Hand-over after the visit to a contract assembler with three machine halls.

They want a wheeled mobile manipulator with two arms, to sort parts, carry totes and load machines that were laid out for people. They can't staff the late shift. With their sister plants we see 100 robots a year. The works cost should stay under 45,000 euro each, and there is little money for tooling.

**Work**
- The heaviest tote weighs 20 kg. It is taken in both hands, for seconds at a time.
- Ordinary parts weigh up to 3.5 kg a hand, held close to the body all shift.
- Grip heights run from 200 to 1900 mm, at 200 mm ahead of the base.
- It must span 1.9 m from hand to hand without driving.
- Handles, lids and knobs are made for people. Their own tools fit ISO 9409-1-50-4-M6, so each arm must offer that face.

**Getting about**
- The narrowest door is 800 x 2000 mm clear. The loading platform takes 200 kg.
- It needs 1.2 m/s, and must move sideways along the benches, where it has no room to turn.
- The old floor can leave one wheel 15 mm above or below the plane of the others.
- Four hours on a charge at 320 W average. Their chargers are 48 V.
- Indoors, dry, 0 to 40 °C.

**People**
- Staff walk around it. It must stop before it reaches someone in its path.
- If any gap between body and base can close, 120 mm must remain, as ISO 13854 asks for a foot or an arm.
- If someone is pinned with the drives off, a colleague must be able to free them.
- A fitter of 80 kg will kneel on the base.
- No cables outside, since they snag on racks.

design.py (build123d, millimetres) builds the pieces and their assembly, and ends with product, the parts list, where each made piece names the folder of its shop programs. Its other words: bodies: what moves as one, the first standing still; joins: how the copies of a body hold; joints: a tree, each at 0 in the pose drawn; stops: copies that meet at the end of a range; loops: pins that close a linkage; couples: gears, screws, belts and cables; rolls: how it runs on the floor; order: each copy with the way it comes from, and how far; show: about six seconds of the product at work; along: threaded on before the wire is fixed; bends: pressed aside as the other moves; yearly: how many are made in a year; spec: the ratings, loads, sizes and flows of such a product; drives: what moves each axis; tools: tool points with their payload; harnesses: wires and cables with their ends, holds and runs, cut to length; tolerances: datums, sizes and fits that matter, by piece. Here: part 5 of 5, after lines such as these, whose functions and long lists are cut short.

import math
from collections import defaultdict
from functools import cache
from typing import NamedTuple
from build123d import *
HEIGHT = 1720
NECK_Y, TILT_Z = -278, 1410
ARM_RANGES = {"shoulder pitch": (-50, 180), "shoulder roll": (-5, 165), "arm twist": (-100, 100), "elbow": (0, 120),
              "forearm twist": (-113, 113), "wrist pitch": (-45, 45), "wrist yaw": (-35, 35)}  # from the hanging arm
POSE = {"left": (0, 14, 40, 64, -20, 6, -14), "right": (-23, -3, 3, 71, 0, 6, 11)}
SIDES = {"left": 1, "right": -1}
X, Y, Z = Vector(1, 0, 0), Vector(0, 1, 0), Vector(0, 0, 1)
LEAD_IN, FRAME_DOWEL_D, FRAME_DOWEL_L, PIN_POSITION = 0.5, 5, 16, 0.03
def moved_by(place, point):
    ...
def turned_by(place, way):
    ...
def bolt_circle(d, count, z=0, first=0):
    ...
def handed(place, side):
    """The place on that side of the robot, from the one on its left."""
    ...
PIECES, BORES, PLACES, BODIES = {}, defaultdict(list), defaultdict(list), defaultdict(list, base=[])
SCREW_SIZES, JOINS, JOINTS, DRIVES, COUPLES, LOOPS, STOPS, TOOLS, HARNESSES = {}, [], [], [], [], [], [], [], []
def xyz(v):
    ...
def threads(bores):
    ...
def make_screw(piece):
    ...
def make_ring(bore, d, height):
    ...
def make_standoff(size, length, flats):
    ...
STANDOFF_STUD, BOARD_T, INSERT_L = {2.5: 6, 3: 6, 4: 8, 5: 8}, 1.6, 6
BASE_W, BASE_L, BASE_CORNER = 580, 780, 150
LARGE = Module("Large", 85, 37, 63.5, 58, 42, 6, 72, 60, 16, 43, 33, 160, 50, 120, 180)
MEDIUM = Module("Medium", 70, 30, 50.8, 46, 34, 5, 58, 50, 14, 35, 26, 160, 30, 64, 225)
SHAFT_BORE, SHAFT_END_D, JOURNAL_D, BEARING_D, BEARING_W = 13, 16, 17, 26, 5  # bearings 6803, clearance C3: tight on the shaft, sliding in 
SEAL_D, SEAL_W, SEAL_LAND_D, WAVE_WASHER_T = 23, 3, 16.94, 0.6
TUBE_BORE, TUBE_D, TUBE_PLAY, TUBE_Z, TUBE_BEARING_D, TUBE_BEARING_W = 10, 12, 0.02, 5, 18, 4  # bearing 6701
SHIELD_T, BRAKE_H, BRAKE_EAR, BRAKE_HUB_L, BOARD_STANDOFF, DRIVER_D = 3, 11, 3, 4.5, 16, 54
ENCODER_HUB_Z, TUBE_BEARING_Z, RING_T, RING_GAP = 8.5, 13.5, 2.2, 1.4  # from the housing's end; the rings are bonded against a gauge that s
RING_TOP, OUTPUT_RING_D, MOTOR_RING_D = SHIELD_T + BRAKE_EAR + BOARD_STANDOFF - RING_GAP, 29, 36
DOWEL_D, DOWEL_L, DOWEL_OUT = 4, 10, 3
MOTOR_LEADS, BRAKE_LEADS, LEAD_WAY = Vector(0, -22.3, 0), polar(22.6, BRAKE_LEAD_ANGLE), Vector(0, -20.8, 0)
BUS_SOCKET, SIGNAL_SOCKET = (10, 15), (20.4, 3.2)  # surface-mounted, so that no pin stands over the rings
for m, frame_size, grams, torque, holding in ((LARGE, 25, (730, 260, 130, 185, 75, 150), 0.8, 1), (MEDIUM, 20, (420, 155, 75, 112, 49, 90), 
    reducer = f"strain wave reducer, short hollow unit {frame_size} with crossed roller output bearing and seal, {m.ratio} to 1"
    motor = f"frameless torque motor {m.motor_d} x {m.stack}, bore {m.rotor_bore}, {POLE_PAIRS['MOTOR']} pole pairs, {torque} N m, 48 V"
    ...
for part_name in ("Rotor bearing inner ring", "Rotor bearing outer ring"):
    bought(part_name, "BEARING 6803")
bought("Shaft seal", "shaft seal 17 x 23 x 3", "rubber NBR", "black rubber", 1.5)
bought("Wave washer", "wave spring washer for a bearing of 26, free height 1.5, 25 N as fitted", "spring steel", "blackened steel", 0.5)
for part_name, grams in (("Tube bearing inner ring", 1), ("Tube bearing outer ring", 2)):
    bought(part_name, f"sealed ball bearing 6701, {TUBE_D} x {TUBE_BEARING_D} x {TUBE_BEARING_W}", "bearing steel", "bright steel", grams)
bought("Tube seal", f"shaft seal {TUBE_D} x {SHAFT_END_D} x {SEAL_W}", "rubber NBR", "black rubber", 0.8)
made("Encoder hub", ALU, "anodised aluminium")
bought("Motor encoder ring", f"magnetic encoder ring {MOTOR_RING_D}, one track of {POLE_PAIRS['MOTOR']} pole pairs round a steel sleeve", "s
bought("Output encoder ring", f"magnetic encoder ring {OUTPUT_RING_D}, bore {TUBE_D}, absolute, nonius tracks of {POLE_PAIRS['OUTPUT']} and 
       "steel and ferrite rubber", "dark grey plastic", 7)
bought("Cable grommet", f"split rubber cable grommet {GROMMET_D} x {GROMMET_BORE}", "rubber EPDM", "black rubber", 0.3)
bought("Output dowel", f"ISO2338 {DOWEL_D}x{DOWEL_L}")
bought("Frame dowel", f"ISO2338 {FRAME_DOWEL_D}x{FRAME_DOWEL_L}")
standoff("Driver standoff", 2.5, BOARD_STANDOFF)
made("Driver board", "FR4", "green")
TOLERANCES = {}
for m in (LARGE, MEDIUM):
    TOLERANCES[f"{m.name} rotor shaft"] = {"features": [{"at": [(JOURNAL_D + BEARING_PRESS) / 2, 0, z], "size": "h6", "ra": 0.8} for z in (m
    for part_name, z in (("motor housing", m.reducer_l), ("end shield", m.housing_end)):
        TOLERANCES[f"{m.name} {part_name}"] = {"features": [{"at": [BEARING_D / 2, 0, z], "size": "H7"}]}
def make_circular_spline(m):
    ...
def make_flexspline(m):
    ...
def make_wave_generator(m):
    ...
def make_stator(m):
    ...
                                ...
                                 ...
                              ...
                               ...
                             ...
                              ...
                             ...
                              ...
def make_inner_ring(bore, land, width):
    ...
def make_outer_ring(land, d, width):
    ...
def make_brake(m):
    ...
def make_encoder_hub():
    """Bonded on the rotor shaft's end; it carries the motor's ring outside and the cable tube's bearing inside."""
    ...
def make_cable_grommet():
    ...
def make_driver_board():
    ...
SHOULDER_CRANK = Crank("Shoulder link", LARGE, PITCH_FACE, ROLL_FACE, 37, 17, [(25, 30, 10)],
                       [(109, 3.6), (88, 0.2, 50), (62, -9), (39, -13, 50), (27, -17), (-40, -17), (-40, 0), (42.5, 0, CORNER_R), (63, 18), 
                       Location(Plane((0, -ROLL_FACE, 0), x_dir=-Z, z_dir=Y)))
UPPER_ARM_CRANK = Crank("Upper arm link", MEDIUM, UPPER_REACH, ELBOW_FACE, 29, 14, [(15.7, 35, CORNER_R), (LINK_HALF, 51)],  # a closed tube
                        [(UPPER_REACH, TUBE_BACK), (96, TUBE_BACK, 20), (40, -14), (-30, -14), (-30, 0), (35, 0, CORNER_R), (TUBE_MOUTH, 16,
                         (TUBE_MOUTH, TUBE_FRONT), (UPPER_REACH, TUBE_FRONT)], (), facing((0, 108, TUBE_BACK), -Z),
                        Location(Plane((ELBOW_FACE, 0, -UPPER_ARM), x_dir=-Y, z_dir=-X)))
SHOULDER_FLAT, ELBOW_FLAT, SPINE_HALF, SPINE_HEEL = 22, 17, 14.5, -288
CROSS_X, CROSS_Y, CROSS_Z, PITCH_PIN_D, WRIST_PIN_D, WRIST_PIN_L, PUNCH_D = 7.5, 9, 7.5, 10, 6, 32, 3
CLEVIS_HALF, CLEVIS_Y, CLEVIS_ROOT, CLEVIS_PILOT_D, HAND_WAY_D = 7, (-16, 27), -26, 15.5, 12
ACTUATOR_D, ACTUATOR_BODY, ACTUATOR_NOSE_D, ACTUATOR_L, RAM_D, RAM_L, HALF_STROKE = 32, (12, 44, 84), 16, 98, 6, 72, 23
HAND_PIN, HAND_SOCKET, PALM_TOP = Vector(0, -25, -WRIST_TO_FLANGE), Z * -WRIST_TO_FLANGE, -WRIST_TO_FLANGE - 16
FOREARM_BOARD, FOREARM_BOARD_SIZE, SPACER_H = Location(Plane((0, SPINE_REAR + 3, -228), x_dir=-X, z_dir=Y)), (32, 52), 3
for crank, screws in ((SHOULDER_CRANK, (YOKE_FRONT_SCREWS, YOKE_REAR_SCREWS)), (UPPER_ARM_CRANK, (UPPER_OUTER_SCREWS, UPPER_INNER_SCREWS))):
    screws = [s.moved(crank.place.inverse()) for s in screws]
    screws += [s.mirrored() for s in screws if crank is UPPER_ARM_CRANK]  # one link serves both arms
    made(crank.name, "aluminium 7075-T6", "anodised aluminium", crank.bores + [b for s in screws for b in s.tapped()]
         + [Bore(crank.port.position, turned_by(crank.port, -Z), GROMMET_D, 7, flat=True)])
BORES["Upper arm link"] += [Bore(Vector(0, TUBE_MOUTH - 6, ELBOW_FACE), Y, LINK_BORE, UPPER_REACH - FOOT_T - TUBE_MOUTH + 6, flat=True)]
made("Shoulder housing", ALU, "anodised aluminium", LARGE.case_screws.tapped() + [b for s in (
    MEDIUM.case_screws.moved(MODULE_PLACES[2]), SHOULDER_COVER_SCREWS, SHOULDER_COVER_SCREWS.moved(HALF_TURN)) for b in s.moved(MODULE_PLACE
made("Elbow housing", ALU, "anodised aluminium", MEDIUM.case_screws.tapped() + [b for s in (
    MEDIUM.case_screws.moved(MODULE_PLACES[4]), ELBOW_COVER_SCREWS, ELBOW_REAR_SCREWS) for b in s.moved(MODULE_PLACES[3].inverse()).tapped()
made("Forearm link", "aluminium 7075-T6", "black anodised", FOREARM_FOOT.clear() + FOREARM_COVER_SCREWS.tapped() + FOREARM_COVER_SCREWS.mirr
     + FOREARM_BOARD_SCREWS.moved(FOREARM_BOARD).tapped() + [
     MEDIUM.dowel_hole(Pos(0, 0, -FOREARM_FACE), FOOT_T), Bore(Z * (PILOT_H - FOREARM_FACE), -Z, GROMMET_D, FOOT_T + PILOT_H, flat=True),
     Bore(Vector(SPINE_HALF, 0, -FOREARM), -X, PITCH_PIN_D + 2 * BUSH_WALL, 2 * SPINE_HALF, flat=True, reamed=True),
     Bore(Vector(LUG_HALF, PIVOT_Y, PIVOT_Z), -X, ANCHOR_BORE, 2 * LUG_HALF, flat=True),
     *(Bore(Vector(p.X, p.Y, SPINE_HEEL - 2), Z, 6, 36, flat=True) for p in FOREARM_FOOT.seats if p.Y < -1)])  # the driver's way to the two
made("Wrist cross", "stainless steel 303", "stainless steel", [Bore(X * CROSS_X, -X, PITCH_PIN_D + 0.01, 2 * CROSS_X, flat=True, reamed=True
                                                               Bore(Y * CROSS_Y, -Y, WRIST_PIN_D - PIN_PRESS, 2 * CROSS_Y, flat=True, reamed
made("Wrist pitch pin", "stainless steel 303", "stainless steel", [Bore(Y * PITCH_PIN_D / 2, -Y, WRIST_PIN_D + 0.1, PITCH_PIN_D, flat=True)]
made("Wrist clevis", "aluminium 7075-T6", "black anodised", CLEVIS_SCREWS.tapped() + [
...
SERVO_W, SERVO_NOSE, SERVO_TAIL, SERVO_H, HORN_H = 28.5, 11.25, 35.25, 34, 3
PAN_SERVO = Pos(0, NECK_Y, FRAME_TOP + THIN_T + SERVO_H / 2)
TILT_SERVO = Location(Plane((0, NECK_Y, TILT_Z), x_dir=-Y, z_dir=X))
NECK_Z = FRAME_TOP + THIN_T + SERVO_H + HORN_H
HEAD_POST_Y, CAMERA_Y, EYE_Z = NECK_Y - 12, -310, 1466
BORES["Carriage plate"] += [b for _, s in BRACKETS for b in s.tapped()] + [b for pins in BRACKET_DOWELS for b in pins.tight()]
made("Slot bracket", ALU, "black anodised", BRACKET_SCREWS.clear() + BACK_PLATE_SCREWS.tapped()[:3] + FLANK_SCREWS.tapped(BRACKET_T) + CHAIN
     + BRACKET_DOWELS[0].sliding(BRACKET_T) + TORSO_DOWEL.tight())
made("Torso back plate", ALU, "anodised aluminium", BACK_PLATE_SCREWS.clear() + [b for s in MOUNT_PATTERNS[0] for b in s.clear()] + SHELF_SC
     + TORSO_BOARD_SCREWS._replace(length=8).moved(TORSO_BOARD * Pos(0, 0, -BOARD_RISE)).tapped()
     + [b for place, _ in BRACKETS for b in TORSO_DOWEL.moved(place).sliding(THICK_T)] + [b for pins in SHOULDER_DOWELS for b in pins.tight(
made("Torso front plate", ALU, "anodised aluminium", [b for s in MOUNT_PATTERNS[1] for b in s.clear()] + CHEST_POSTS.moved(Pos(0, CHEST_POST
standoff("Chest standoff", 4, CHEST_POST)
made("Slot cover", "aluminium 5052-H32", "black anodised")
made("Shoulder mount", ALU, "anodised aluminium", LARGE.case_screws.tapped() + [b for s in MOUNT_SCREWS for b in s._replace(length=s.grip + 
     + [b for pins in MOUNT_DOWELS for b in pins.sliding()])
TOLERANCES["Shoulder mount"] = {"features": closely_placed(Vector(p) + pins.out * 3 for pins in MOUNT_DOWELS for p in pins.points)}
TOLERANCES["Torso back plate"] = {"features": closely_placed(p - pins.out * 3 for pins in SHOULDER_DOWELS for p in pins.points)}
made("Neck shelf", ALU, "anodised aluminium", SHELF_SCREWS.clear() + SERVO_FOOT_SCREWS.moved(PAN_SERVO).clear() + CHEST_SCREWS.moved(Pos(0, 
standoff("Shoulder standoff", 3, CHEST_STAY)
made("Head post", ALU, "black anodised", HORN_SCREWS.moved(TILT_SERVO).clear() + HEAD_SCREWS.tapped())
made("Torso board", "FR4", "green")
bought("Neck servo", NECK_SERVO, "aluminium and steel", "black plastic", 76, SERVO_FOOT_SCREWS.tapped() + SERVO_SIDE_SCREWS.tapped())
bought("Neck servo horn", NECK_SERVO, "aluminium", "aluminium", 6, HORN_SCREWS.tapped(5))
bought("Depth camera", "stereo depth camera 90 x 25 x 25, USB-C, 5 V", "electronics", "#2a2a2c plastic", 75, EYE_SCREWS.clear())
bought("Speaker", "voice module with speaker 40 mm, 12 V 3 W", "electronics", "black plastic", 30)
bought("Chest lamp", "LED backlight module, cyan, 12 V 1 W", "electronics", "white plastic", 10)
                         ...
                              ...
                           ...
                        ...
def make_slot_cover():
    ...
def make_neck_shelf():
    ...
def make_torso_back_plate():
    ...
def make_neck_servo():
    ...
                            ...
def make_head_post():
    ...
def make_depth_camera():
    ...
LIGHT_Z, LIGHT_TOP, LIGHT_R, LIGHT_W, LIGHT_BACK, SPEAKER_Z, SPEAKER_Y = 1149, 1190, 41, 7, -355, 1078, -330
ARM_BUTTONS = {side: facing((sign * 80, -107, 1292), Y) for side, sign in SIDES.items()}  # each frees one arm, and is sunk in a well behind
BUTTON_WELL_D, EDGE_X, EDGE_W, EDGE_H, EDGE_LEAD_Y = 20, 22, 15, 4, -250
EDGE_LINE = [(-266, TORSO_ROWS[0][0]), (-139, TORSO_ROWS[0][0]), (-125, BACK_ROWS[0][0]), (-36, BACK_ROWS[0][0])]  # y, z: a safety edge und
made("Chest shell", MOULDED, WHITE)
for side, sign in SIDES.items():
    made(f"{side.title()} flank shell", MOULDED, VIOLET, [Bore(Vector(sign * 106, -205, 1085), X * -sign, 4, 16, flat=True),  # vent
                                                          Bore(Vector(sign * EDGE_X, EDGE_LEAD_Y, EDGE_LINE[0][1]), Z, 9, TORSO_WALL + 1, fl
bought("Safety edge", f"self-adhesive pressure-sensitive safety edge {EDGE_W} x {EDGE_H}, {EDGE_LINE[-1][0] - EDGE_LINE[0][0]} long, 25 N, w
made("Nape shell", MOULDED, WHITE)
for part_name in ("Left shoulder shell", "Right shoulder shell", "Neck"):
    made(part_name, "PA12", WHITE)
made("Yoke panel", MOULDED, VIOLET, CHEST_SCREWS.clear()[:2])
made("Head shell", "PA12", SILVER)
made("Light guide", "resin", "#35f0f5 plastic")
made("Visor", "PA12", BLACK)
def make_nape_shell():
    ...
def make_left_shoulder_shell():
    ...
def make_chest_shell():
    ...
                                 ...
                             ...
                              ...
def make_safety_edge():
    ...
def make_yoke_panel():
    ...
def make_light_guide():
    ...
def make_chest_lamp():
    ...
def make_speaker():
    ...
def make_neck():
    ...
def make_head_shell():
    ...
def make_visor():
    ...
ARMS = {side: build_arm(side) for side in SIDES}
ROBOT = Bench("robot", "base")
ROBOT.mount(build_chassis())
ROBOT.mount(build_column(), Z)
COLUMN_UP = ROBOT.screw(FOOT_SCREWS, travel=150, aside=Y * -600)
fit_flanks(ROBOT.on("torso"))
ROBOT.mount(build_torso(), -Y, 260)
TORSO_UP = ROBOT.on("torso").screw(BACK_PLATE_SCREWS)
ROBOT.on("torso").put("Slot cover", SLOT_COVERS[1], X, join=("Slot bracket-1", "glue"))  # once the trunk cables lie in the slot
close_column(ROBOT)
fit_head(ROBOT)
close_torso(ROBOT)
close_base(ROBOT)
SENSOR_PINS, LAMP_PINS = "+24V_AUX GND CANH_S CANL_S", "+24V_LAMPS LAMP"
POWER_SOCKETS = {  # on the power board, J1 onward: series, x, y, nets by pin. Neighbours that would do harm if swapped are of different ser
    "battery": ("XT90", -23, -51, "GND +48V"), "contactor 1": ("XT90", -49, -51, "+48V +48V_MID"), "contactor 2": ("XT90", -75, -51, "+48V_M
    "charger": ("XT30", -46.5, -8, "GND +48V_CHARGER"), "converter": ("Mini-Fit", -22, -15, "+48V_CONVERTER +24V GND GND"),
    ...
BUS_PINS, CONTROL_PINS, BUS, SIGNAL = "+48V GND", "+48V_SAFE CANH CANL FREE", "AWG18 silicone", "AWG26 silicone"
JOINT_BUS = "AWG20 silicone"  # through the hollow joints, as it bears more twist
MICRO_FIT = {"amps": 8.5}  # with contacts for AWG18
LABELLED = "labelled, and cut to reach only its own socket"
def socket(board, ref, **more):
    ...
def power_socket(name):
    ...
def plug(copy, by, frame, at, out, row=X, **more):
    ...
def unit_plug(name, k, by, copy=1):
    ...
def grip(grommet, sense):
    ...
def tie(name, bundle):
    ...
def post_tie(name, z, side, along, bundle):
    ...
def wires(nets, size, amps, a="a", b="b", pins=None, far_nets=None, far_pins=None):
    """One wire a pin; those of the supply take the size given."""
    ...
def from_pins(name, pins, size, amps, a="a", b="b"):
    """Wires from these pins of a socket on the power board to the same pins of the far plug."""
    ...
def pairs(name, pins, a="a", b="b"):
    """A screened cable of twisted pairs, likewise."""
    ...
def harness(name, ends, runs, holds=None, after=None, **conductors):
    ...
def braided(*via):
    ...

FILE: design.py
def link(name, a, b, *way, after=None, cover=None, between=(0, -1), **conductors):
    """A harness with two ends; way: points and holds in turn. between: the two of its ends and holds that the cover reaches."""
    holds = {f"h{k}": stop for k, stop in enumerate(way) if isinstance(stop, dict)}
    via = ["a", *(f"h{k}" if isinstance(stop, dict) else stop for k, stop in enumerate(way)), "b"]
    first, last = (via.index(["a", *holds, "b"][k]) for k in between)
    runs = [via[:first + 1], {"via": via[first:last + 1], "cover": cover}, via[last:]] if cover else [via]
    harness(name, {"a": a, "b": b}, [run for run in runs if len(run) > 1], holds, after, **conductors)


def loom(name, near, way, far, after, cover=None, between=(0, -1), dressed=False, **conductors):
    """A harness that forks at its first and last hold. near, far: by name an end, and the points from it to that hold."""
    holds = {f"h{k}": stop for k, stop in enumerate(way) if isinstance(stop, dict)}
    via = [f"h{k}" if isinstance(stop, dict) else stop for k, stop in enumerate(way)]
    first, last = (via.index(list(holds)[k]) for k in between)
    middle = [run for run in (via[:first + 1], {"via": via[first:last + 1], "cover": cover}, via[last:]) if len(run) > 1] if cover else [via] * (len(via) > 1)
    runs = [*({"via": [end, *lead, via[0]], "cover": "twisted"} for end, (_, *lead) in near.items()), *middle,
            *({"via": [via[-1], *lead[::-1], end], "cover": "twisted", "dressed": dressed} for end, (_, *lead) in far.items())]
    harness(name, {end: words[0] for end, words in (near | far).items()}, runs, holds, after, **conductors)


def usb(a="a", b="b", d=3.2):
    return {"kind": "high-flex USB cable", "d": d, "from": a, "to": b, "amps": 0.7}


def points(frame, *places):
    return [moved_by(frame, p) for p in places]


CRANK_WAYS = {  # from the foot's bore to the port, and from there along the groove to the cheek's bore
    "Shoulder link": ([(0, 112, 42), (0, 92, 42), (0, 75, 35)], [(0, 67, 2), (0, 52, -12.5), (0, 14, -13.5), (0, 3, -10)]),
    "Upper arm link": ([(0, 172, 34), (0, 145, 34), (0, 114, 28)], [(0, 102, -2), (0, 66, -9), (0, 40, -11), (0, 12, -11), (0, 2, -8)]),
}


def wire_arm(side):
    arm, sign, tag = ARMS[side], SIDES[side], side[0].upper()
    modules, names, frames = arm.modules, [f"{side} {name}" for name in ARM_RANGES], arm.frames
    power, control = wires(BUS_PINS, JOINT_BUS, 7.5), wires(CONTROL_PINS, SIGNAL, 0.1)
    bus = power + wires(CONTROL_PINS, SIGNAL, 0.1, "c", "d")

    def sockets(k, out, **more):
        """A driver board's power and control sockets, where the bus comes in or goes on. The right arm uses them the other way round."""
        board, pair = modules[k].board, out == (sign > 0)
        return socket(board, f"J{1 + pair}", out=xyz(turned_by(modules[k].frame, -Y)), **MICRO_FIT, **more), socket(board, f"J{5 + pair}", **more)

    def curls(k, out):
        """Those sockets, each with the way from its plug over the board to the grommet."""
        top, x = modules[k].frame * Pos(0, 0, modules[k].size.board_z + BOARD_T), sign * (2 * out - 1)
        ways = ([(x * 13, -12, 4.5), (x * 5.5, -19, 4.5), (x * -2, -13, 5), (0, -5, 6)], [(x * 18.5, -9, 5), (x * 12, -10.5, 8), (x * 5, -8, 7.5), (0, -2, 5)])
        early = {"after": arm.laid[0]} if k == 2 else {}  # plugged before the shoulder covers go on
        return {name: (end, *points(top, *way)) for name, end, way in zip("ac" if out else "bd", sockets(k, out, **early), ways)}

    def jumpers(k, near, ways, after, nets=(power, control)):
        for name, a, b, way, cores in zip(("bus", "control"), near, sockets(k, 0), ways, nets):
            link(f"{side} arm {name} {k}", a, b, *way, after=after, cover="twisted", wires=cores)

    for name, module in zip(names, modules):
        m, frame, down = module.size, module.frame, xyz(turned_by(module.frame, -Z))
        link(name + " motor", plug(module.stator, "lead", frame, MOTOR_LEADS + (0, -0.3, m.housing_end - 2), Z, pitch=1.5), socket(module.board, "J3", out=down),
             after=module.last, cover="sleeve", wires=wires("U V W", "AWG20 PTFE", 5))
        link(name + " brake", plug(module.brake, "lead", frame, BRAKE_LEADS + Z * (m.housing_end + SHIELD_T + BRAKE_H), Z, Y, pitch=3.7), socket(module.board, "J4", out=down),
             after=module.last, wires=wires("+48V BRAKE", SIGNAL, 0.3))
    jumpers(0, (socket("Torso board-1", "J2" if sign > 0 else "J3", **MICRO_FIT), socket("Torso board-1", "J8" if sign > 0 else "J9")),
            ([(sign * 44, -205, 1205)], [(sign * 30, -200, 1215)]), "Torso front plate-1",
            (wires(f"+48V_{tag} GND", BUS, 7.5, far_nets=BUS_PINS), wires(f"GATES_{tag} CANH_{tag} CANL_{tag} FREE_{tag}", SIGNAL, 0.1, far_nets=CONTROL_PINS)))
    for k, c in ((0, SHOULDER_CRANK), (2, UPPER_ARM_CRANK)):
        to_port, to_cheek = (points(frames[k + 1] * handed(c.place, side), *way) for way in CRANK_WAYS[c.name])
        way = [grip(modules[k].grommet, -1), *to_port, grip(arm.grips[k], k - 1), *to_cheek, grip(arm.grips[k + 1], -1), grip(modules[k + 1].grommet, 1)]
        loom(f"{side} arm bus {k + 1}", curls(k, 1), way, curls(k + 1, 0), arm.laid[k + 1], "sleeve", (1, 2), dressed=k == 0, wires=bus)  # laid flat under the turning yoke
    jumpers(2, sockets(1, 1), [points(frames[2], (-sign * x, 52, -20), (-sign * (x - 5), 38, -34), (-sign * (x - 12), 26, -43), (sign * 6, 25, -54), (sign * x, 15, z))
                               for x, z in ((BUS_SOCKET[0], -70), (SIGNAL_SOCKET[0], -70))], arm.laid[0])
    jumpers(4, sockets(3, 1), [points(frames[4], (-sign * 51, -sign * (x - 2), -20), (-sign * 39, 5, -33), (-sign * 29, 19, -40), (-sign * 16, 27, -53), (sign * x, 16, -62))
                               for x in (BUS_SOCKET[0], SIGNAL_SOCKET[0])], arm.laid[2])
    loom(f"{side} arm bus 5", curls(4, 1), [grip(modules[4].grommet, -1), grip(arm.grips[4], 1)],
         {"b": (socket(arm.board, "J1", out=xyz(turned_by(frames[5], Z)), **MICRO_FIT), *points(frames[5], (-9, -10, -178), (-4, -4, -170))),
          "d": (socket(arm.board, "J5"), *points(frames[5], (9, -11, -180), (4, -4, -170)))}, arm.laid[4], wires=bus)
    for k, (case, frame) in enumerate(arm.actuators):
        x = 1 - 2 * k
        link(f"{side} wrist actuator {'AB'[k]}", socket(arm.board, f"J{k + 2}"), plug(case, "lead", frame, (0, ACTUATOR_D / 2, 25), Y, pitch=1.4),
             *points(frames[5], (x * 28, -12, -221), (x * 23, -10, -208)), after=arm.laid[5], wires=wires(f"+48V_{'AB'[k]} GND {CONTROL_PINS}", "AWG24 silicone", 2))
    held = {"tie": arm.spine, "at": xyz(moved_by(frames[5], (SPINE_HALF + 1.6, -9, -280))), "along": xyz(turned_by(frames[5], -Z))}
    link(f"{side} hand", socket(arm.board, "J4"), plug(arm.palm, "JST PH 4", frames[7], HAND_SOCKET, Z, Y), moved_by(frames[5], (12, -5, -263)), held,
         moved_by(frames[5], (20, -16, -306)), *points(frames[7], (20, -15, -18), (23, -8, -36), (20, 2, -30), (10, 0, -20), (0, 0, CLEVIS_ROOT)),
         after=arm.laid[5], wires=wires("+48V_H GND CANH CANL", SIGNAL, 1))  # the loop in the cup lets the plug draw out with the hand


def wire_base():
    open_deck = "Battery-1"

    def feed(name, end, size, amps, *way, cover=None):
        link(name, power_socket(name), end, *way, after=open_deck, cover=cover, wires=wires(POWER_SOCKETS[name][3], size, amps))

    feed("battery", plug("Battery dock-1", "XT90", DOCK, (12, -DOCK_SIZE[1], 50), -Y, keyed=LABELLED), "8 mm2 silicone", 40, BATTERY_WAY + (0, -11, 187), BATTERY_WAY + (0, 5, 125))
    for k, way in ((1, [(-53, -220, 228), (-85, -200, 290), (-140, -160, 305)]), (2, [(-82, -220, 226), (-140, -205, 272), (-200, -170, 300)])):
        feed(f"contactor {k}", unit_plug("Contactor", 0, "XT90", k), "8 mm2 silicone", 40, *way)
        feed(f"coil {k}", unit_plug("Contactor", 1, "JST PH 4", k), SIGNAL, 0.3, (-125, -120 + 10 * k, 262 + 5 * k), cover="braid")
    feed("shunt", unit_plug("Shunt regulator", 0, "Micro-Fit 2x1"), BUS, 3, (-120, -35, 275), (-220, -30, 285))
    feed("converter", unit_plug("Converter", 0, "Mini-Fit 2x2"), "AWG16 silicone", 8, (-60, -85, 272), (-160, 40, 275), cover="braid")
    feed("safety relay", unit_plug("Safety relay", 0, "JST PH 13"), SIGNAL, 0.7, (-160, -70, 278), cover="braid")
    feed("computer", unit_plug("Computer", 0, "Micro-Fit 2x1"), "AWG20 silicone", 2.5, (130, -105, 292))
    link("controller", power_socket("controller"), unit_plug("Motion controller", 1, "Micro-Fit 2x7"), (110, -70, 272), (160, 10, 278), after=open_deck, cover="braid",
         wires=from_pins("controller", (1, 6, 7, 8, 13, 14), "AWG20 silicone", 0.7), cables=[pairs("controller", pins) for pins in ((2, 9, 3, 10), (4, 11, 5, 12))])
    link("Ethernet", unit_plug("Computer", 1, "RJ45"), unit_plug("Motion controller", 0, "RJ45"), (236, -40, 322), (236, 15, 298), after=open_deck,
         cables=[{"kind": "Cat6", "d": 4, "from": "a", "to": "b", "amps": 0.1}])
    lidar_ways = (  # the computer's port, the ways of the USB cable and of the field contact's wires to the first tie, the ties, and the way from the lidar to the last
        (2, [(140, -110, 318), (35, -160, 250)], [(26, -178, 232)], [tie("lidar 1", 4.3)], [(0, -315, 236), (16, -230, 226)]),
        (5, [(216, -35, 320), (212, 120, 250), (198, 206, 205)], [(140, -20, 250), (195, 120, 240), (192, 204, 205)],
         [tie("lidar 2", 4.3), (75, 222, 222), tie("lidar 2 beam", 4.3)], [(65, 344, 215), (62, 318, 236)]),
        (6, [(180, -200, 322)], [(120, -195, 260), (170, -222, 295)], [post_tie("front left", 265, -Y, -Z, 4.3)], [(250, -226, 226), (215, -226, 232)]),
        (7, [(130, -192, 320), (70, -212, 262), (22, -218, 245)], [(20, -195, 243)],
         [post_tie("front", 280, Y, Z, 4.3), (-35, -221, 318), (-150, -227, 316), post_tie("front right", 265, -Y, -Z, 4.3)], [(-250, -226, 226), (-215, -226, 232)]))
    for k, (place, (port, data, field, way, drop)) in enumerate(zip(UNITS["Lidar"].places, lidar_ways), 1):
        loom(f"lidar {k}", {"a": (unit_plug("Computer", port, "USB-C"), *data), "c": (power_socket(f"field {k}"), *field)}, way,
             {"b": (plug(f"Lidar-{k}", "mould", place, (0, 0, 0), -Z), *drop)}, open_deck, cables=[usb()], wires=wires(POWER_SOCKETS[f"field {k}"][3], SIGNAL, 0.1, "c"))
    for k, (place, (x, y)) in enumerate(zip(SONARS, ((1, -1), (1, 1), (-1, 1), (-1, -1))), 1):
        lead = ((x * 130, -185, 225), (x * 190, -200, 205)) if y < 0 else ((140, -50, 232), (255, -20, 205)) if x > 0 else ((-150, -30, 238), (-178, 48, 225), (-245, 56, 205))
        feed(f"sonar {k}", plug(f"Ultrasonic sensor-{k}", "JST PH 4", place, (-16, 0, 0), -X, Y), SIGNAL, 0.1, *lead, tie(f"sonar {k}", 2.8), (x * 245, y * 192, 225), cover="twisted")
    for k, (place, (x, y)) in enumerate(zip(CORNERS, QUARTERS), 1):
        lead = [(20 + x * 35, -225, 240), (x * 60, -320, 226)] if y < 0 else [(x * 132, -15, 228)]
        way = [tie(f"corner {k}", 3.4)] + ([(x * 132, 215, 222), tie(f"corner {k} beam", 3.4)] if y > 0 else [])
        over = [(x * 130, 338, 226)] * (y > 0)
        loom(f"corner {k}", {"a": (power_socket(f"floor {k}"), *lead), "c": (power_socket(f"lamp {k}"), *lead)}, way,
             {"b": (plug(f"Floor sensor-{k}", "lead", UNITS["Floor sensor"].places[k - 1], (0, 0, 0), -Z, pitch=1.2), (x * 205, y * 346, 202), *over),
              "d": (plug(f"Corner lamp-{k}", "JST PH 2", place, (0, 6 - BASE_CORNER, 0), Y), (x * 205, y * 338, 236), *over)}, open_deck,
             wires=wires(SENSOR_PINS, SIGNAL, 0.1) + wires(LAMP_PINS, SIGNAL, 0.13, "c", "d"))
    for name, wheel in WHEELS.items():
        (x, y, _), cheek, feeder = wheel.frame.position, wheel.frame * WHEEL_CRANK.place, name + " wheel"
        lead = [((POWER_SOCKETS[feeder][1] + 0.68 * x) / 2, -180, 252)] if y < 0 else [(x * 0.55, -20, 256), (x * 0.67 - 14 * (x < 0), 60, 212), tie(feeder, 7)]
        link(feeder, power_socket(feeder), plug(wheel.case, "Micro-Fit 2x4", wheel.frame, (-19, 0, STEER_TOP), Z, Y, **MICRO_FIT), *lead, tie(name + " fork", 7),
             (x * 0.66, y * 1.02, 258), (x * 0.78, y, 300), after=open_deck, cover="braid", wires=from_pins(feeder, (1, 4, 5, 8), BUS, 6.5), cables=[pairs(feeder, (2, 6, 3, 7))])
        near = {end: (plug(wheel.case, by, wheel.frame, (2, k * 20, STEER_TOP), Z, **more), moved_by(wheel.frame, (1, k * 10, STEER_TOP + 22)))
                for end, by, k, more in (("a", "Micro-Fit 2x1", 1, MICRO_FIT), ("c", "JST GH 4", -1, {}))}
        in_slot = {"tie": wheel.bracket, "at": xyz(moved_by(cheek, (3.15, 70, -8))), "along": xyz(turned_by(cheek, (0, -0.8, -0.6))), "after": wheel.bracket_on}
        motor = plug(wheel.motor, "lead", cheek, (0, 0, 3.5), -Z, pins={str(k): xyz(moved_by(cheek, p)) for k, p in enumerate(bolt_circle(4.8, 6, 3.5), 1)})
        loom(name + " hub motor", near, [grip(wheel.grips[0], -1), grip(wheel.grips[1], 1), *points(cheek, (0, 79.5, 21), (0, 78, 5)), in_slot],
             {"b": (motor, *points(cheek, (0, 1, -6), (0, 10, -12.5), (0, 53, -12)))}, wheel.last, wires=wires(BUS_PINS, JOINT_BUS, 4) + wires(CONTROL_PINS, SIGNAL, 0.1, "c", far_pins=(3, 4, 5, 6)))


def wire_column():
    here = Location()
    ties = {side: {f"{side} {z}": tie(f"{side} {z}", CHAIN_GRIP_D) for z in heights} for side, (_, _, heights) in SPINE_TIES.items()}
    low, *middle, high, top = ties["loom"]
    limits = {name: plug(f"Limit switch-{k}", "lead", place, (-6, 0, 8), -X, Y, pitch=1.2) for k, (name, place) in enumerate(zip(("lower", "upper"), LIMIT_SWITCHES), 1)}
    harness("column loom", {**{name: power_socket(name) for name in ("lift", "lower limit", "upper limit")}, **limits, "computer": unit_plug("Computer", 3, "USB-C"),
                            "servo": plug("Lift servo-1", "Mini-Fit 2x3", LIFT_AXIS, (0, -30, SERVO_Z + SERVO_L - 15), -Y), "camera": plug("Column camera-1", "USB-C", CAMERA, (0, 0, -22), -Z)},
            [braided("lift", (-60, -20, 280), (-92, 15, 262), "foot"), ["lower limit", (90, 10, 250), (0, 50, 240), "foot"], ["upper limit", (97, 10, 245), (0, 58, 236), "foot"],
             ["computer", (170, -30, 315), (105, 50, 275), (0, 68, 245), "foot"], braided("foot", (-112, 140, 265), low, *middle, high, top, (-110, 125, 1500), (-80, 70, 1520), (-25, 62, 1526), "servo"),
             [low, (-114, 125, 493), "lower"], [high, (-114, 125, 1360), "upper"], [top, (-108, 130, 1500), (-85, 95, 1545), (-40, 90, 1592), (-5, 88, 1645), "camera"]],
            {**ties["loom"], "foot": {"at": [-92, 85, 240], "along": [-0.6, 0.8, 0]}}, COLUMN_UP, cables=[usb("computer", "camera"), pairs("lift", (3, 6), "lift", "servo")],
            wires=from_pins("lift", (1, 2, 4, 5), "AWG16 silicone", 9, "lift", "servo") + [w for end in limits for w in wires(POWER_SOCKETS[end + " limit"][3], SIGNAL, 0.1, end + " limit", end)])
    chain = {name: {"by": f"{name.title()} chain end-1", "at": [CHAIN_X, y, z - 3], "along": [0, 0, 1]} for name, (y, z) in (("fixed", CHAIN_FIXED), ("moving", CHAIN_MOVING))}
    in_slot = {name: tie(name, CHAIN_GRIP_D) for name in ("slot in", "slot out")}
    harness("trunk", {"a": power_socket("torso"), "b": socket("Torso board-1", "J1", fitted_in_place=True), "computer": unit_plug("Computer", 4, "USB-C"),
                      "camera": plug("Depth camera-1", "USB-C", here, (-25, CAMERA_Y, EYE_Z), Y), "c": power_socket("guards"), "d": socket("Torso board-1", "J14")},
            [braided("a", (60, -22, 285), (108, 20, 262), "foot", (112, 150, 250), *ties["trunk"]), ["computer", (195, -30, 320), (135, 30, 280), "foot"], ["c", (100, -20, 250), (110, 30, 250), "foot"],
             [list(ties["trunk"])[-1], "fixed"], {"via": ["fixed", "moving"], "chain": True}, ["moving", (110, 70, 1138), (95, 50, 1118), "slot in", "slot out", (65, -85, 1116), "fork", (30, -222, 1122), "b"],
             ["fork", (15, -235, 1140), "chest", (0, -300, 1300), (0, NECK_Y - 24, NECK_Z), (-20, -296, 1390), (-25, -272, 1415), (-25, -250, 1445), "camera"], ["fork", (34, -225, 1135), "d"]],
            {**ties["trunk"], **chain, **in_slot, "foot": {"at": [114, 90, 245], "along": [0, 1, 0]}, "fork": {"at": [40, -165, 1092], "along": [0, -1, 0]}, "chest": tie("chest", 3.2)},
            TORSO_UP, cables=[usb("computer", "camera"), pairs("torso", (4, 10, 5, 11))],
            wires=from_pins("torso", (1, 6, 7, 12), "AWG16 silicone", 7.5) + from_pins("torso", (2, 3, 8, 9), "AWG20 silicone", 1.5)
            + wires(POWER_SOCKETS["guards"][3], SIGNAL, 0.1, "c", "d"))
    panel = {name: plug(copy, "solder", place, (0, 0, -PANEL_DEPTH), -Z, pitch=4) for name, (copy, place) in PANEL.items()}
    posts = {name: tie(f"box {z}", bundle) for name, z, bundle in zip(("high", "upper", "lower", "low"), BOX_TIES, (4, 5, 5.4, 7.4))}
    harness("control panel", {**panel, "relay": unit_plug("Safety relay", 1, "JST PH 6"), "charger": power_socket("charger"), "release": power_socket("release"),
                              "battery": plug("Battery dock-1", "JST PH 2", DOCK, (-20, -DOCK_SIZE[1], 50), -Y, keyed=LABELLED)},
            [*([name, (-22, 207, z - 10), post] for (name, (_, z)), post in zip(PANEL_PARTS.items(), ("high", "high", "upper", "upper", "lower", "low"))),
             braided(*posts, (-90, 215, 290), (-135, 215, 225), "rear", "front"),
             ["front", (-130, -100, 198), (-115, -190, 196), (-60, -212, 196), BATTERY_WAY + (-14, 0, 185), (-50, -170, 110), "battery"],
             ["front", (-160, 0, 262), "relay"], ["front", (-120, -20, 245), (-70, -90, 255), "charger"], ["front", (-125, -50, 230), "release"]],
            {**posts, "rear": tie("panel rear", 7.4), "front": tie("panel front", 7.4)}, "Control box standoff-4",
            wires=wires("STOP_11 STOP_12 STOP_21 STOP_22", SIGNAL, 0.1, "stop", "relay") + wires("RESET_1 RESET_2", SIGNAL, 0.1, "reset", "relay", far_pins=(5, 6))
            + wires("STOPPED FREE_WHEELS", SIGNAL, 0.1, "release", "wheel release") + wires("STOPPED RAISE", SIGNAL, 0.1, "release", "lift raise", (3, 4))
            + wires("ON_1 ON_2", SIGNAL, 0.1, "main", "battery") + wires(POWER_SOCKETS["charger"][3], "AWG16 silicone", 8, "charger", "charge"))


def wire_torso():
    for k, (name, place, way) in enumerate((("pan", PAN_SERVO, [(40, -205, 1178), (15, -232, 1230), (15, -236, 1295), (32, -244, 1338)]),
                                            ("tilt", TILT_SERVO, [(-40, -215, 1178), (-15, -280, 1230), (6, -312, 1300), (4, NECK_Y - 26, NECK_Z)]))):
        link(name + " servo", socket("Torso board-1", f"J{k + 4}"), plug(f"Neck servo-{k + 1}", "JST PH 3", place, (SERVO_W / 2, 20, 0), X, Z), *way, after=f"Neck servo-{k + 1}" if k else TORSO_UP,
             wires=wires("GND +12V SERVO", "AWG24 silicone", 1))
    link("chest lamp", socket("Torso board-1", "J6"), plug("Chest lamp-1", "JST PH 2", Location(), (0, LIGHT_BACK + 4, LIGHT_Z + LIGHT_W / 2), Y), (-25, -260, 1120),
         after=TORSO_UP, wires=wires("+12V LAMP", SIGNAL, 0.1))
    link("speaker", socket("Torso board-1", "J7"), plug("Speaker-1", "JST PH 3", Location(), (0, SPEAKER_Y + 16, SPEAKER_Z), Y), (-15, -240, 1070),
         after=TORSO_UP, wires=wires("+12V GND VOICE", SIGNAL, 0.3))
    for k, (side, sign) in enumerate(SIDES.items()):
        tag = side[0].upper()
        link(side + " arm button", socket("Torso board-1", f"J{10 + k}"), plug(f"Arm button-{k + 1}", "lead", ARM_BUTTONS[side], (0, 0, -ARM_BUTTON_DEPTH), -Z, pitch=2),
             (sign * 62, -186, 1168), tie(side + " arm button", 2.2), (sign * 30, -157, 1228), (sign * 32, -127, 1240), (sign * 72, -127, 1270),
             after=TORSO_UP, cover="twisted", wires=wires(f"STOPPED FREE_{tag}", SIGNAL, 0.1))
        link(side + " safety edge", socket("Torso board-1", f"J{12 + k}"), plug(f"Safety edge-{k + 1}", "lead", Location(), (sign * EDGE_X, EDGE_LEAD_Y, EDGE_LINE[0][1]), Z, pitch=1.2),
             (sign * 8, -205, 1110), after=TORSO_UP, cover="twisted", wires=wires(f"EDGE_{tag} GND", SIGNAL, 0.1))


for side in SIDES:
    wire_arm(side)
wire_base()
wire_column()
wire_torso()

for part_name, entry in PIECES.items():
    if tapped := threads(BORES[part_name]):
        entry["threads"] = entry.get("threads", []) + tapped


def reach(*angles, grip=None):
    move = {f"{side} {name}": q - POSE[side][k] for side in SIDES for k, (name, q) in enumerate(zip(ARM_RANGES, angles))}
    for side in SIDES if grip is not None else ():
        move |= {f"{side} {finger} {part}": grip - now for finger in FINGERS for part, now in zip(("knuckle", "tip"), CURL[side])}
    return move


def steer(angle):
    return {f"{name} steer": angle for name in WHEELS}


def copies(name, shape):
    return [place * shape for place in PLACES[name]]


if __name__ == "__main__":
    assembly = Compound(children=[
        *copies("Large circular spline", make_circular_spline(LARGE)),  # Large circular spline
        *copies("Large flexspline", make_flexspline(LARGE)),  # Large flexspline
        *copies("Large wave generator", make_wave_generator(LARGE)),  # Large wave generator
        *copies("Large stator", make_stator(LARGE)),  # Large stator
        *copies("Large rotor", make_ring(LARGE.rotor_bore, LARGE.gap_d - 1.2, LARGE.stack)),  # Large rotor
        *copies("Large brake", make_brake(LARGE)),  # Large brake
        *copies("Large brake hub", make_ring(SHAFT_END_D, 24.8, BRAKE_HUB_L)),  # Large brake hub
        *copies("Large motor housing", make_large_motor_housing()),  # Large motor housing
        *copies("Large rotor shaft", make_large_rotor_shaft()),  # Large rotor shaft
        *copies("Large end shield", make_large_end_shield()),  # Large end shield
        *copies("Large cable tube", make_large_cable_tube()),  # Large cable tube
        *copies("Medium circular spline", make_circular_spline(MEDIUM)),  # Medium circular spline
        *copies("Medium flexspline", make_flexspline(MEDIUM)),  # Medium flexspline
        *copies("Medium wave generator", make_wave_generator(MEDIUM)),  # Medium wave generator
        *copies("Medium stator", make_stator(MEDIUM)),  # Medium stator
        *copies("Medium rotor", make_ring(MEDIUM.rotor_bore, MEDIUM.gap_d - 1.2, MEDIUM.stack)),  # Medium rotor
        *copies("Medium brake", make_brake(MEDIUM)),  # Medium brake
        *copies("Medium brake hub", make_ring(SHAFT_END_D, 24.8, BRAKE_HUB_L)),  # Medium brake hub
        *copies("Medium motor housing", make_medium_motor_housing()),  # Medium motor housing
        *copies("Medium rotor shaft", make_medium_rotor_shaft()),  # Medium rotor shaft
        *copies("Medium end shield", make_medium_end_shield()),  # Medium end shield
        *copies("Medium cable tube", make_medium_cable_tube()),  # Medium cable tube
        *copies("Rotor bearing inner ring", make_inner_ring(JOURNAL_D, 20, BEARING_W)),  # Rotor bearing inner ring
        *copies("Rotor bearing outer ring", make_outer_ring(20, BEARING_D, BEARING_W)),  # Rotor bearing outer ring
        *copies("Shaft seal", make_ring(JOURNAL_D, SEAL_D, SEAL_W)),  # Shaft seal
        *copies("Wave washer", make_ring(21, BEARING_D - 0.3, WAVE_WASHER_T)),  # Wave washer
        *copies("Tube bearing inner ring", make_inner_ring(TUBE_D, 14.5, TUBE_BEARING_W)),  # Tube bearing inner ring
        *copies("Tube bearing outer ring", make_outer_ring(14.5, TUBE_BEARING_D, TUBE_BEARING_W)),  # Tube bearing outer ring
        *copies("Tube seal", make_ring(TUBE_D - TUBE_PLAY, SHAFT_END_D, SEAL_W)),  # Tube seal
        *copies("Encoder hub", make_encoder_hub()),  # Encoder hub
        *copies("Motor encoder ring", make_ring(OUTPUT_RING_D + 1, MOTOR_RING_D, 5)),  # Motor encoder ring
        *copies("Output encoder ring", make_ring(TUBE_D, OUTPUT_RING_D, RING_T)),  # Output encoder ring
        *copies("Cable grommet", make_cable_grommet()),  # Cable grommet
        *copies("Output dowel", make_ring(0, DOWEL_D, DOWEL_L)),  # Output dowel
        *copies("Frame dowel", make_ring(0, FRAME_DOWEL_D, FRAME_DOWEL_L)),  # Frame dowel
        *copies("Driver standoff", make_standoff(2.5, BOARD_STANDOFF, 5)),  # Driver standoff
        *copies("Driver board", make_driver_board()),  # Driver board
        *copies("Shoulder link", make_shoulder_link()),  # Shoulder link
        *copies("Upper arm link", make_upper_arm_link()),  # Upper arm link
        *copies("Shoulder housing", make_shoulder_housing()),  # Shoulder housing
        *copies("Elbow housing", make_elbow_housing()),  # Elbow housing
        *copies("Forearm link", make_forearm_link()),  # Forearm link
        *copies("Wrist cross", make_wrist_cross()),  # Wrist cross
        *copies("Wrist pitch pin", make_wrist_pitch_pin()),  # Wrist pitch pin
        *copies("Pitch bush", make_bush(PITCH_PIN_D)),  # Pitch bush
        *copies("Yaw bush", make_bush(WRIST_PIN_D)),  # Yaw bush
        *copies("Clevis dowel", make_ring(0, DOWEL_D, DOWEL_L)),  # Clevis dowel
        *copies("Wrist clevis", make_wrist_clevis()),  # Wrist clevis
        *copies("Wrist flange", make_wrist_flange()),  # Wrist flange
        *copies("Hand adapter", make_hand_adapter()),  # Hand adapter
        *copies("Forearm board", make_forearm_board()),  # Forearm board
        *copies("Shoulder cover", make_shoulder_cover()),  # Shoulder cover
        *copies("Shoulder band", make_shoulder_band()),  # Shoulder band
        *copies("Upper arm band", make_upper_arm_band()),  # Upper arm band
        *copies("Left yoke front cover", make_left_yoke_front_cover()),  # Left yoke front cover
        *copies("Left yoke rear cover", make_left_yoke_rear_cover()),  # Left yoke rear cover
        *copies("Left upper arm outer cover", make_left_upper_arm_outer_cover()),  # Left upper arm outer cover
        *copies("Left upper arm inner cover", make_left_upper_arm_inner_cover()),  # Left upper arm inner cover
        *copies("Left elbow front cover", make_left_elbow_front_cover()),  # Left elbow front cover
        *copies("Left elbow rear cover", make_left_elbow_rear_cover()),  # Left elbow rear cover
        *copies("Left forearm cover", make_left_forearm_cover()),  # Left forearm cover
        *copies("Right yoke front cover", make_right_yoke_front_cover()),  # Right yoke front cover
        *copies("Right yoke rear cover", make_right_yoke_rear_cover()),  # Right yoke rear cover
        *copies("Right upper arm outer cover", make_right_upper_arm_outer_cover()),  # Right upper arm outer cover
        *copies("Right upper arm inner cover", make_right_upper_arm_inner_cover()),  # Right upper arm inner cover
        *copies("Right elbow front cover", make_right_elbow_front_cover()),  # Right elbow front cover
        *copies("Right elbow rear cover", make_right_elbow_rear_cover()),  # Right elbow rear cover
        *copies("Right forearm cover", make_right_forearm_cover()),  # Right forearm cover
        *copies("Wrist actuator", make_wrist_actuator()),  # Wrist actuator
        *copies("Wrist actuator rod", make_wrist_actuator_rod()),  # Wrist actuator rod
        *copies("Wrist actuator ball", make_wrist_actuator_ball()),  # Wrist actuator ball
        *copies("Wrist pin", make_ring(0, WRIST_PIN_D, WRIST_PIN_L)),  # Wrist pin
        *copies("Anchor cone", make_cone("Anchor cone")),  # Anchor cone
        *copies("Clevis cone", make_cone("Clevis cone")),  # Clevis cone
        *copies("Anchor nut", make_anchor_nut()),  # Anchor nut
        *copies("Hand pin", make_ring(0, 6, 10)),  # Hand pin
        *copies("Board spacer", make_ring(2.7, 5, SPACER_H)),  # Board spacer
        *copies("Left palm", make_left_palm()),  # Left palm
        *copies("Right palm", make_right_palm()),  # Right palm
        *copies("Finger", make_finger()),  # Finger
        *copies("Thumb", make_thumb()),  # Thumb
        *copies("Fingertip", make_fingertip()),  # Fingertip
        *copies("Thumb base", make_thumb_base()),  # Thumb base
        *copies("Computer", make_unit("Computer")),  # Computer
        *copies("Motion controller", make_unit("Motion controller")),  # Motion controller
        *copies("Converter", make_unit("Converter")),  # Converter
        *copies("Safety relay", make_unit("Safety relay")),  # Safety relay
        *copies("Contactor", make_unit("Contactor")),  # Contactor
        *copies("Shunt regulator", make_unit("Shunt regulator")),  # Shunt regulator
        *copies("Lidar", make_unit("Lidar")),  # Lidar
        *copies("Floor sensor", make_unit("Floor sensor")),  # Floor sensor
        *copies("Floor plate", make_floor_plate()),  # Floor plate
        *copies("Frame wall", make_frame_wall()),  # Frame wall
        *copies("Side bay", make_side_bay()),  # Side bay
        *copies("Deck plate", make_deck_plate()),  # Deck plate
        *copies("Axle beam", make_axle_beam()),  # Axle beam
        *copies("Beam pad", make_beam_pad()),  # Beam pad
        *copies("Beam lug", make_beam_lug()),  # Beam lug
        *copies("Deck lug", make_deck_lug()),  # Deck lug
        *copies("Wheel bracket", make_wheel_bracket()),  # Wheel bracket
        *copies("Underbody end", make_underbody_end()),  # Underbody end
        *copies("Steering actuator", make_steering_actuator()),  # Steering actuator
        *copies("Steering output", make_steering_output()),  # Steering output
        *copies("Hub motor", make_hub_motor()),  # Hub motor
        *copies("Wheel", make_wheel()),  # Wheel
        *copies("Rocker pin", make_ring(0, ROCKER_PIN_D, 2 * LUG_T)),  # Rocker pin
        *copies("Rocker bush", make_ring(ROCKER_PIN_D + 0.04, ROCKER_BUSH_D, LUG_T)),  # Rocker bush
        *copies("Rocker buffer", make_ring(0, 30, ROCKER_BUFFER_H)),  # Rocker buffer
        *copies("Battery", make_battery()),  # Battery
        *copies("Battery dock", make_battery_dock()),  # Battery dock
        *copies("Power board", make_power_board()),  # Power board
        *copies("Board standoff", make_standoff(3, BOARD_RISE, 5.5)),  # Board standoff
        *copies("Roof post", make_standoff(BEARER_SCREWS.size, ROOF_POST, ROOF_POST_FLATS)),  # Roof post
        *copies("Roof bearer", make_roof_bearer()),  # Roof bearer
        *copies("Hatch lid", make_hatch_lid()),  # Hatch lid
        *copies("Inner roof strip", make_roof_strip("Inner roof strip")),  # Inner roof strip
        *copies("Middle roof strip", make_roof_strip("Middle roof strip")),  # Middle roof strip
        *copies("Outer roof strip", make_roof_strip("Outer roof strip")),  # Outer roof strip
        *copies("Front cowl", make_front_cowl()),  # Front cowl
        *copies("Rear cowl", make_rear_cowl()),  # Rear cowl
        *copies("Left side shell", make_left_side_shell()),  # Left side shell
        *copies("Right side shell", make_right_side_shell()),  # Right side shell
        *copies("Deck panel", make_deck_panel()),  # Deck panel
        *copies("Panel magnet", make_ring(0, MAGNET_D, BASE_WALL)),  # Panel magnet
        *copies("Magnet keeper", make_ring(0, 27, 1.5)),  # Magnet keeper
        *copies("Shell block", make_shell_block()),  # Shell block
        *copies("Corner window", make_corner_window()),  # Corner window
        *copies("Corner lamp", make_corner_lamp()),  # Corner lamp
        *copies("Ultrasonic sensor", make_ultrasonic_sensor()),  # Ultrasonic sensor
        *copies("Tie mount", make_tie_mount()),  # Tie mount
        *copies("Deck grommet", make_deck_grommet()),  # Deck grommet
        *copies("Column spine", make_column_spine()),  # Column spine
        *copies("Column foot", make_column_foot()),  # Column foot
        *copies("Column top plate", make_column_top_plate()),  # Column top plate
        *copies("Carriage plate", make_carriage_plate()),  # Carriage plate
        *copies("Nut block", make_nut_block()),  # Nut block
        *copies("Servo mount", make_servo_mount()),  # Servo mount
        *copies("Centre cover", make_centre_cover()),  # Centre cover
        *copies("Column side cover", make_column_side_cover()),  # Column side cover
        *copies("Column cap", make_column_cap()),  # Column cap
        *copies("Camera bezel", make_camera_bezel()),  # Camera bezel
        *copies("Lower slot plug", make_lower_slot_plug()),  # Lower slot plug
        *copies("Upper slot plug", make_upper_slot_plug()),  # Upper slot plug
        *copies("Control box", make_control_box()),  # Control box
        *copies("Control hood", make_control_hood()),  # Control hood
        *copies("Lift rail", make_lift_rail()),  # Lift rail
        *copies("Rail block", make_rail_block()),  # Rail block
        *copies("Ball screw", make_ball_screw()),  # Ball screw
        *copies("Ball nut", make_ball_nut()),  # Ball nut
        *copies("Fixed bearing unit", make_bearing_unit("Fixed bearing unit")),  # Fixed bearing unit
        *copies("Fixed bearing sleeve", make_bearing_sleeve(10)),  # Fixed bearing sleeve
        *copies("Floating bearing unit", make_bearing_unit("Floating bearing unit")),  # Floating bearing unit
        *copies("Floating bearing sleeve", make_bearing_sleeve(0)),  # Floating bearing sleeve
        *copies("Lift servo", make_lift_servo()),  # Lift servo
        *copies("Lift servo shaft", make_lift_servo_shaft()),  # Lift servo shaft
        *copies("Lift coupling", make_lift_coupling()),  # Lift coupling
        *copies("Lift buffer", make_ring(22, 36, BUFFER_T)),  # Lift buffer
        *copies("Limit switch", make_unit("Limit switch")),  # Limit switch
        *copies("Fixed chain end", make_fixed_chain_end()),  # Fixed chain end
        *copies("Moving chain end", make_moving_chain_end()),  # Moving chain end
        *copies("Energy chain", make_energy_chain()),  # Energy chain
        *copies("Column camera", make_column_camera()),  # Column camera
        *copies("Stop button", make_stop_button()),  # Stop button
        *copies("Push button", make_push_switch("Push button")),  # Push button
        *copies("Guarded button", make_guarded_button()),  # Guarded button
        *copies("Arm button", make_arm_button()),  # Arm button
        *copies("Main switch", make_push_switch("Main switch")),  # Main switch
        *copies("Charge socket", make_charge_socket()),  # Charge socket
        *copies("Stop button nut", make_panel_nut("Stop button")),  # Stop button nut
        *copies("Push button nut", make_panel_nut("Push button")),  # Push button nut
        *copies("Guarded button nut", make_panel_nut("Guarded button")),  # Guarded button nut
        *copies("Arm button nut", make_panel_nut("Arm button")),  # Arm button nut
        *copies("Main switch nut", make_panel_nut("Main switch")),  # Main switch nut
        *copies("Charge socket nut", make_panel_nut("Charge socket")),  # Charge socket nut
        *copies("Control box standoff", make_standoff(4, CONTROL_POST, 7)),  # Control box standoff
        *copies("Slot bracket", make_slot_bracket()),  # Slot bracket
        *copies("Slot cover", make_slot_cover()),  # Slot cover
        *copies("Torso back plate", make_torso_back_plate()),  # Torso back plate
        *copies("Torso front plate", make_torso_front_plate()),  # Torso front plate
        *copies("Chest standoff", make_standoff(4, CHEST_POST, 7)),  # Chest standoff
        *copies("Shoulder standoff", make_standoff(3, CHEST_STAY, 5.5)),  # Shoulder standoff
        *copies("Shoulder mount", make_shoulder_mount()),  # Shoulder mount
        *copies("Neck shelf", make_neck_shelf()),  # Neck shelf
        *copies("Head post", make_head_post()),  # Head post
        *copies("Torso board", make_torso_board()),  # Torso board
        *copies("Neck servo", make_neck_servo()),  # Neck servo
        *copies("Neck servo horn", make_neck_servo_horn()),  # Neck servo horn
        *copies("Depth camera", make_depth_camera()),  # Depth camera
        *copies("Speaker", make_speaker()),  # Speaker
        *copies("Chest lamp", make_chest_lamp()),  # Chest lamp
        *copies("Chest shell", make_chest_shell()),  # Chest shell
        *copies("Nape shell", make_nape_shell()),  # Nape shell
        *copies("Left flank shell", make_left_flank_shell()),  # Left flank shell
        *copies("Right flank shell", make_right_flank_shell()),  # Right flank shell
        *copies("Safety edge", make_safety_edge()),  # Safety edge
        *copies("Yoke panel", make_yoke_panel()),  # Yoke panel
        *copies("Left shoulder shell", make_left_shoulder_shell()),  # Left shoulder shell
        *copies("Right shoulder shell", make_right_shoulder_shell()),  # Right shoulder shell
        *copies("Neck", make_neck()),  # Neck
        *copies("Head shell", make_head_shell()),  # Head shell
        *copies("Light guide", make_light_guide()),  # Light guide
        *copies("Visor", make_visor()),  # Visor
        *copies("Insert M3", make_insert(3)),  # Insert M3
        *copies("Insert M4", make_insert(4)),  # Insert M4
        *copies("Cap screw M2x8", make_screw("Cap screw M2x8")),  # Cap screw M2x8
        *copies("Cap screw M2.5x6", make_screw("Cap screw M2.5x6")),  # Cap screw M2.5x6
        *copies("Cap screw M2.5x8", make_screw("Cap screw M2.5x8")),  # Cap screw M2.5x8

        *copies("Cap screw M2.5x10", make_screw("Cap screw M2.5x10")),  # Cap screw M2.5x10
        *copies("Cap screw M3x6", make_screw("Cap screw M3x6")),  # Cap screw M3x6
        *copies("Cap screw M3x8", make_screw("Cap screw M3x8")),  # Cap screw M3x8
        *copies("Cap screw M3x10", make_screw("Cap screw M3x10")),  # Cap screw M3x10
        *copies("Cap screw M3x12", make_screw("Cap screw M3x12")),  # Cap screw M3x12
        *copies("Cap screw M3x40", make_screw("Cap screw M3x40")),  # Cap screw M3x40
        *copies("Cap screw M3x45", make_screw("Cap screw M3x45")),  # Cap screw M3x45
        *copies("Cap screw M4x10", make_screw("Cap screw M4x10")),  # Cap screw M4x10
        *copies("Cap screw M4x12", make_screw("Cap screw M4x12")),  # Cap screw M4x12
        *copies("Cap screw M4x16", make_screw("Cap screw M4x16")),  # Cap screw M4x16
        *copies("Cap screw M4x20", make_screw("Cap screw M4x20")),  # Cap screw M4x20
        *copies("Cap screw M5x12", make_screw("Cap screw M5x12")),  # Cap screw M5x12
        *copies("Cap screw M5x16", make_screw("Cap screw M5x16")),  # Cap screw M5x16
        *copies("Cap screw M5x20", make_screw("Cap screw M5x20")),  # Cap screw M5x20
        *copies("Cap screw M6x16", make_screw("Cap screw M6x16")),  # Cap screw M6x16
        *copies("Cap screw M6x20", make_screw("Cap screw M6x20")),  # Cap screw M6x20
        *copies("Cap screw M6x25", make_screw("Cap screw M6x25")),  # Cap screw M6x25
        *copies("Cap screw M6x30", make_screw("Cap screw M6x30")),  # Cap screw M6x30
        *copies("Cap screw M6x35", make_screw("Cap screw M6x35")),  # Cap screw M6x35
        *copies("Cap screw M6x45", make_screw("Cap screw M6x45")),  # Cap screw M6x45
        *copies("Cap screw M6x60", make_screw("Cap screw M6x60")),  # Cap screw M6x60
        *copies("Cap screw M6x65", make_screw("Cap screw M6x65")),  # Cap screw M6x65
        *copies("Cap screw M8x25", make_screw("Cap screw M8x25")),  # Cap screw M8x25
        *copies("Cap screw M8x30", make_screw("Cap screw M8x30")),  # Cap screw M8x30
        *copies("Cap screw M8x35", make_screw("Cap screw M8x35")),  # Cap screw M8x35
        *copies("Cap screw M10x30", make_screw("Cap screw M10x30")),  # Cap screw M10x30
        *copies("Button screw M3x8", make_screw("Button screw M3x8")),  # Button screw M3x8
        *copies("Button screw M4x6", make_screw("Button screw M4x6")),  # Button screw M4x6
        *copies("Button screw M4x8", make_screw("Button screw M4x8")),  # Button screw M4x8
        *copies("Button screw M4x10", make_screw("Button screw M4x10")),  # Button screw M4x10
        *copies("Button screw M5x12", make_screw("Button screw M5x12")),  # Button screw M5x12
        *copies("Button screw M5x20", make_screw("Button screw M5x20")),  # Button screw M5x20
    ])

product = {
    "name": "Dual-arm wheeled lift robot (mobile manipulator)",
    "yearly": 100,
    "pieces": PIECES,
    "bodies": BODIES,
    "joins": JOINS,
    "joints": JOINTS,
    "stops": STOPS,
    "bends": [["Energy chain-1", copy] for copy in CHAIN_MOVERS],
    "loops": LOOPS,
    "couples": COUPLES,
    "drives": DRIVES,
    "tools": TOOLS,
    "rolls": {"along": [0, -1, 0], "wheels": [[f"{name} wheel", module.tyre] for name, module in WHEELS.items()]},
    "tolerances": TOLERANCES,
    "harnesses": HARNESSES,
    "order": ROBOT.steps,
    "show": [
        {"move": {"roll": 300, "lift": -150, "head pan": 25, "head tilt": 25, **reach(35, 22, 0, 45, 15, 10, 10, grip=5)}, "seconds": 1.2},
        {"move": {"head pan": 0, **reach(38, 8, 12, 45, 0, 10, -10, grip=45)}, "seconds": 0.5},
        {"move": {"lift": 30, "head tilt": -10, **steer(90), **reach(45, 12, 15, 75, 0, -25, -10)}, "seconds": 1.3},
        {"move": {"head pan": -20, **reach(95, 18, 15, 25, -15, -20, 0, grip=5)}, "seconds": 2.2},
    ],
    "spec": {"size": [None, None, HEIGHT], "grams": 175000, "volts": 48, "watts": 320, "run_hours": 4, "celsius": [0, 40]},
}
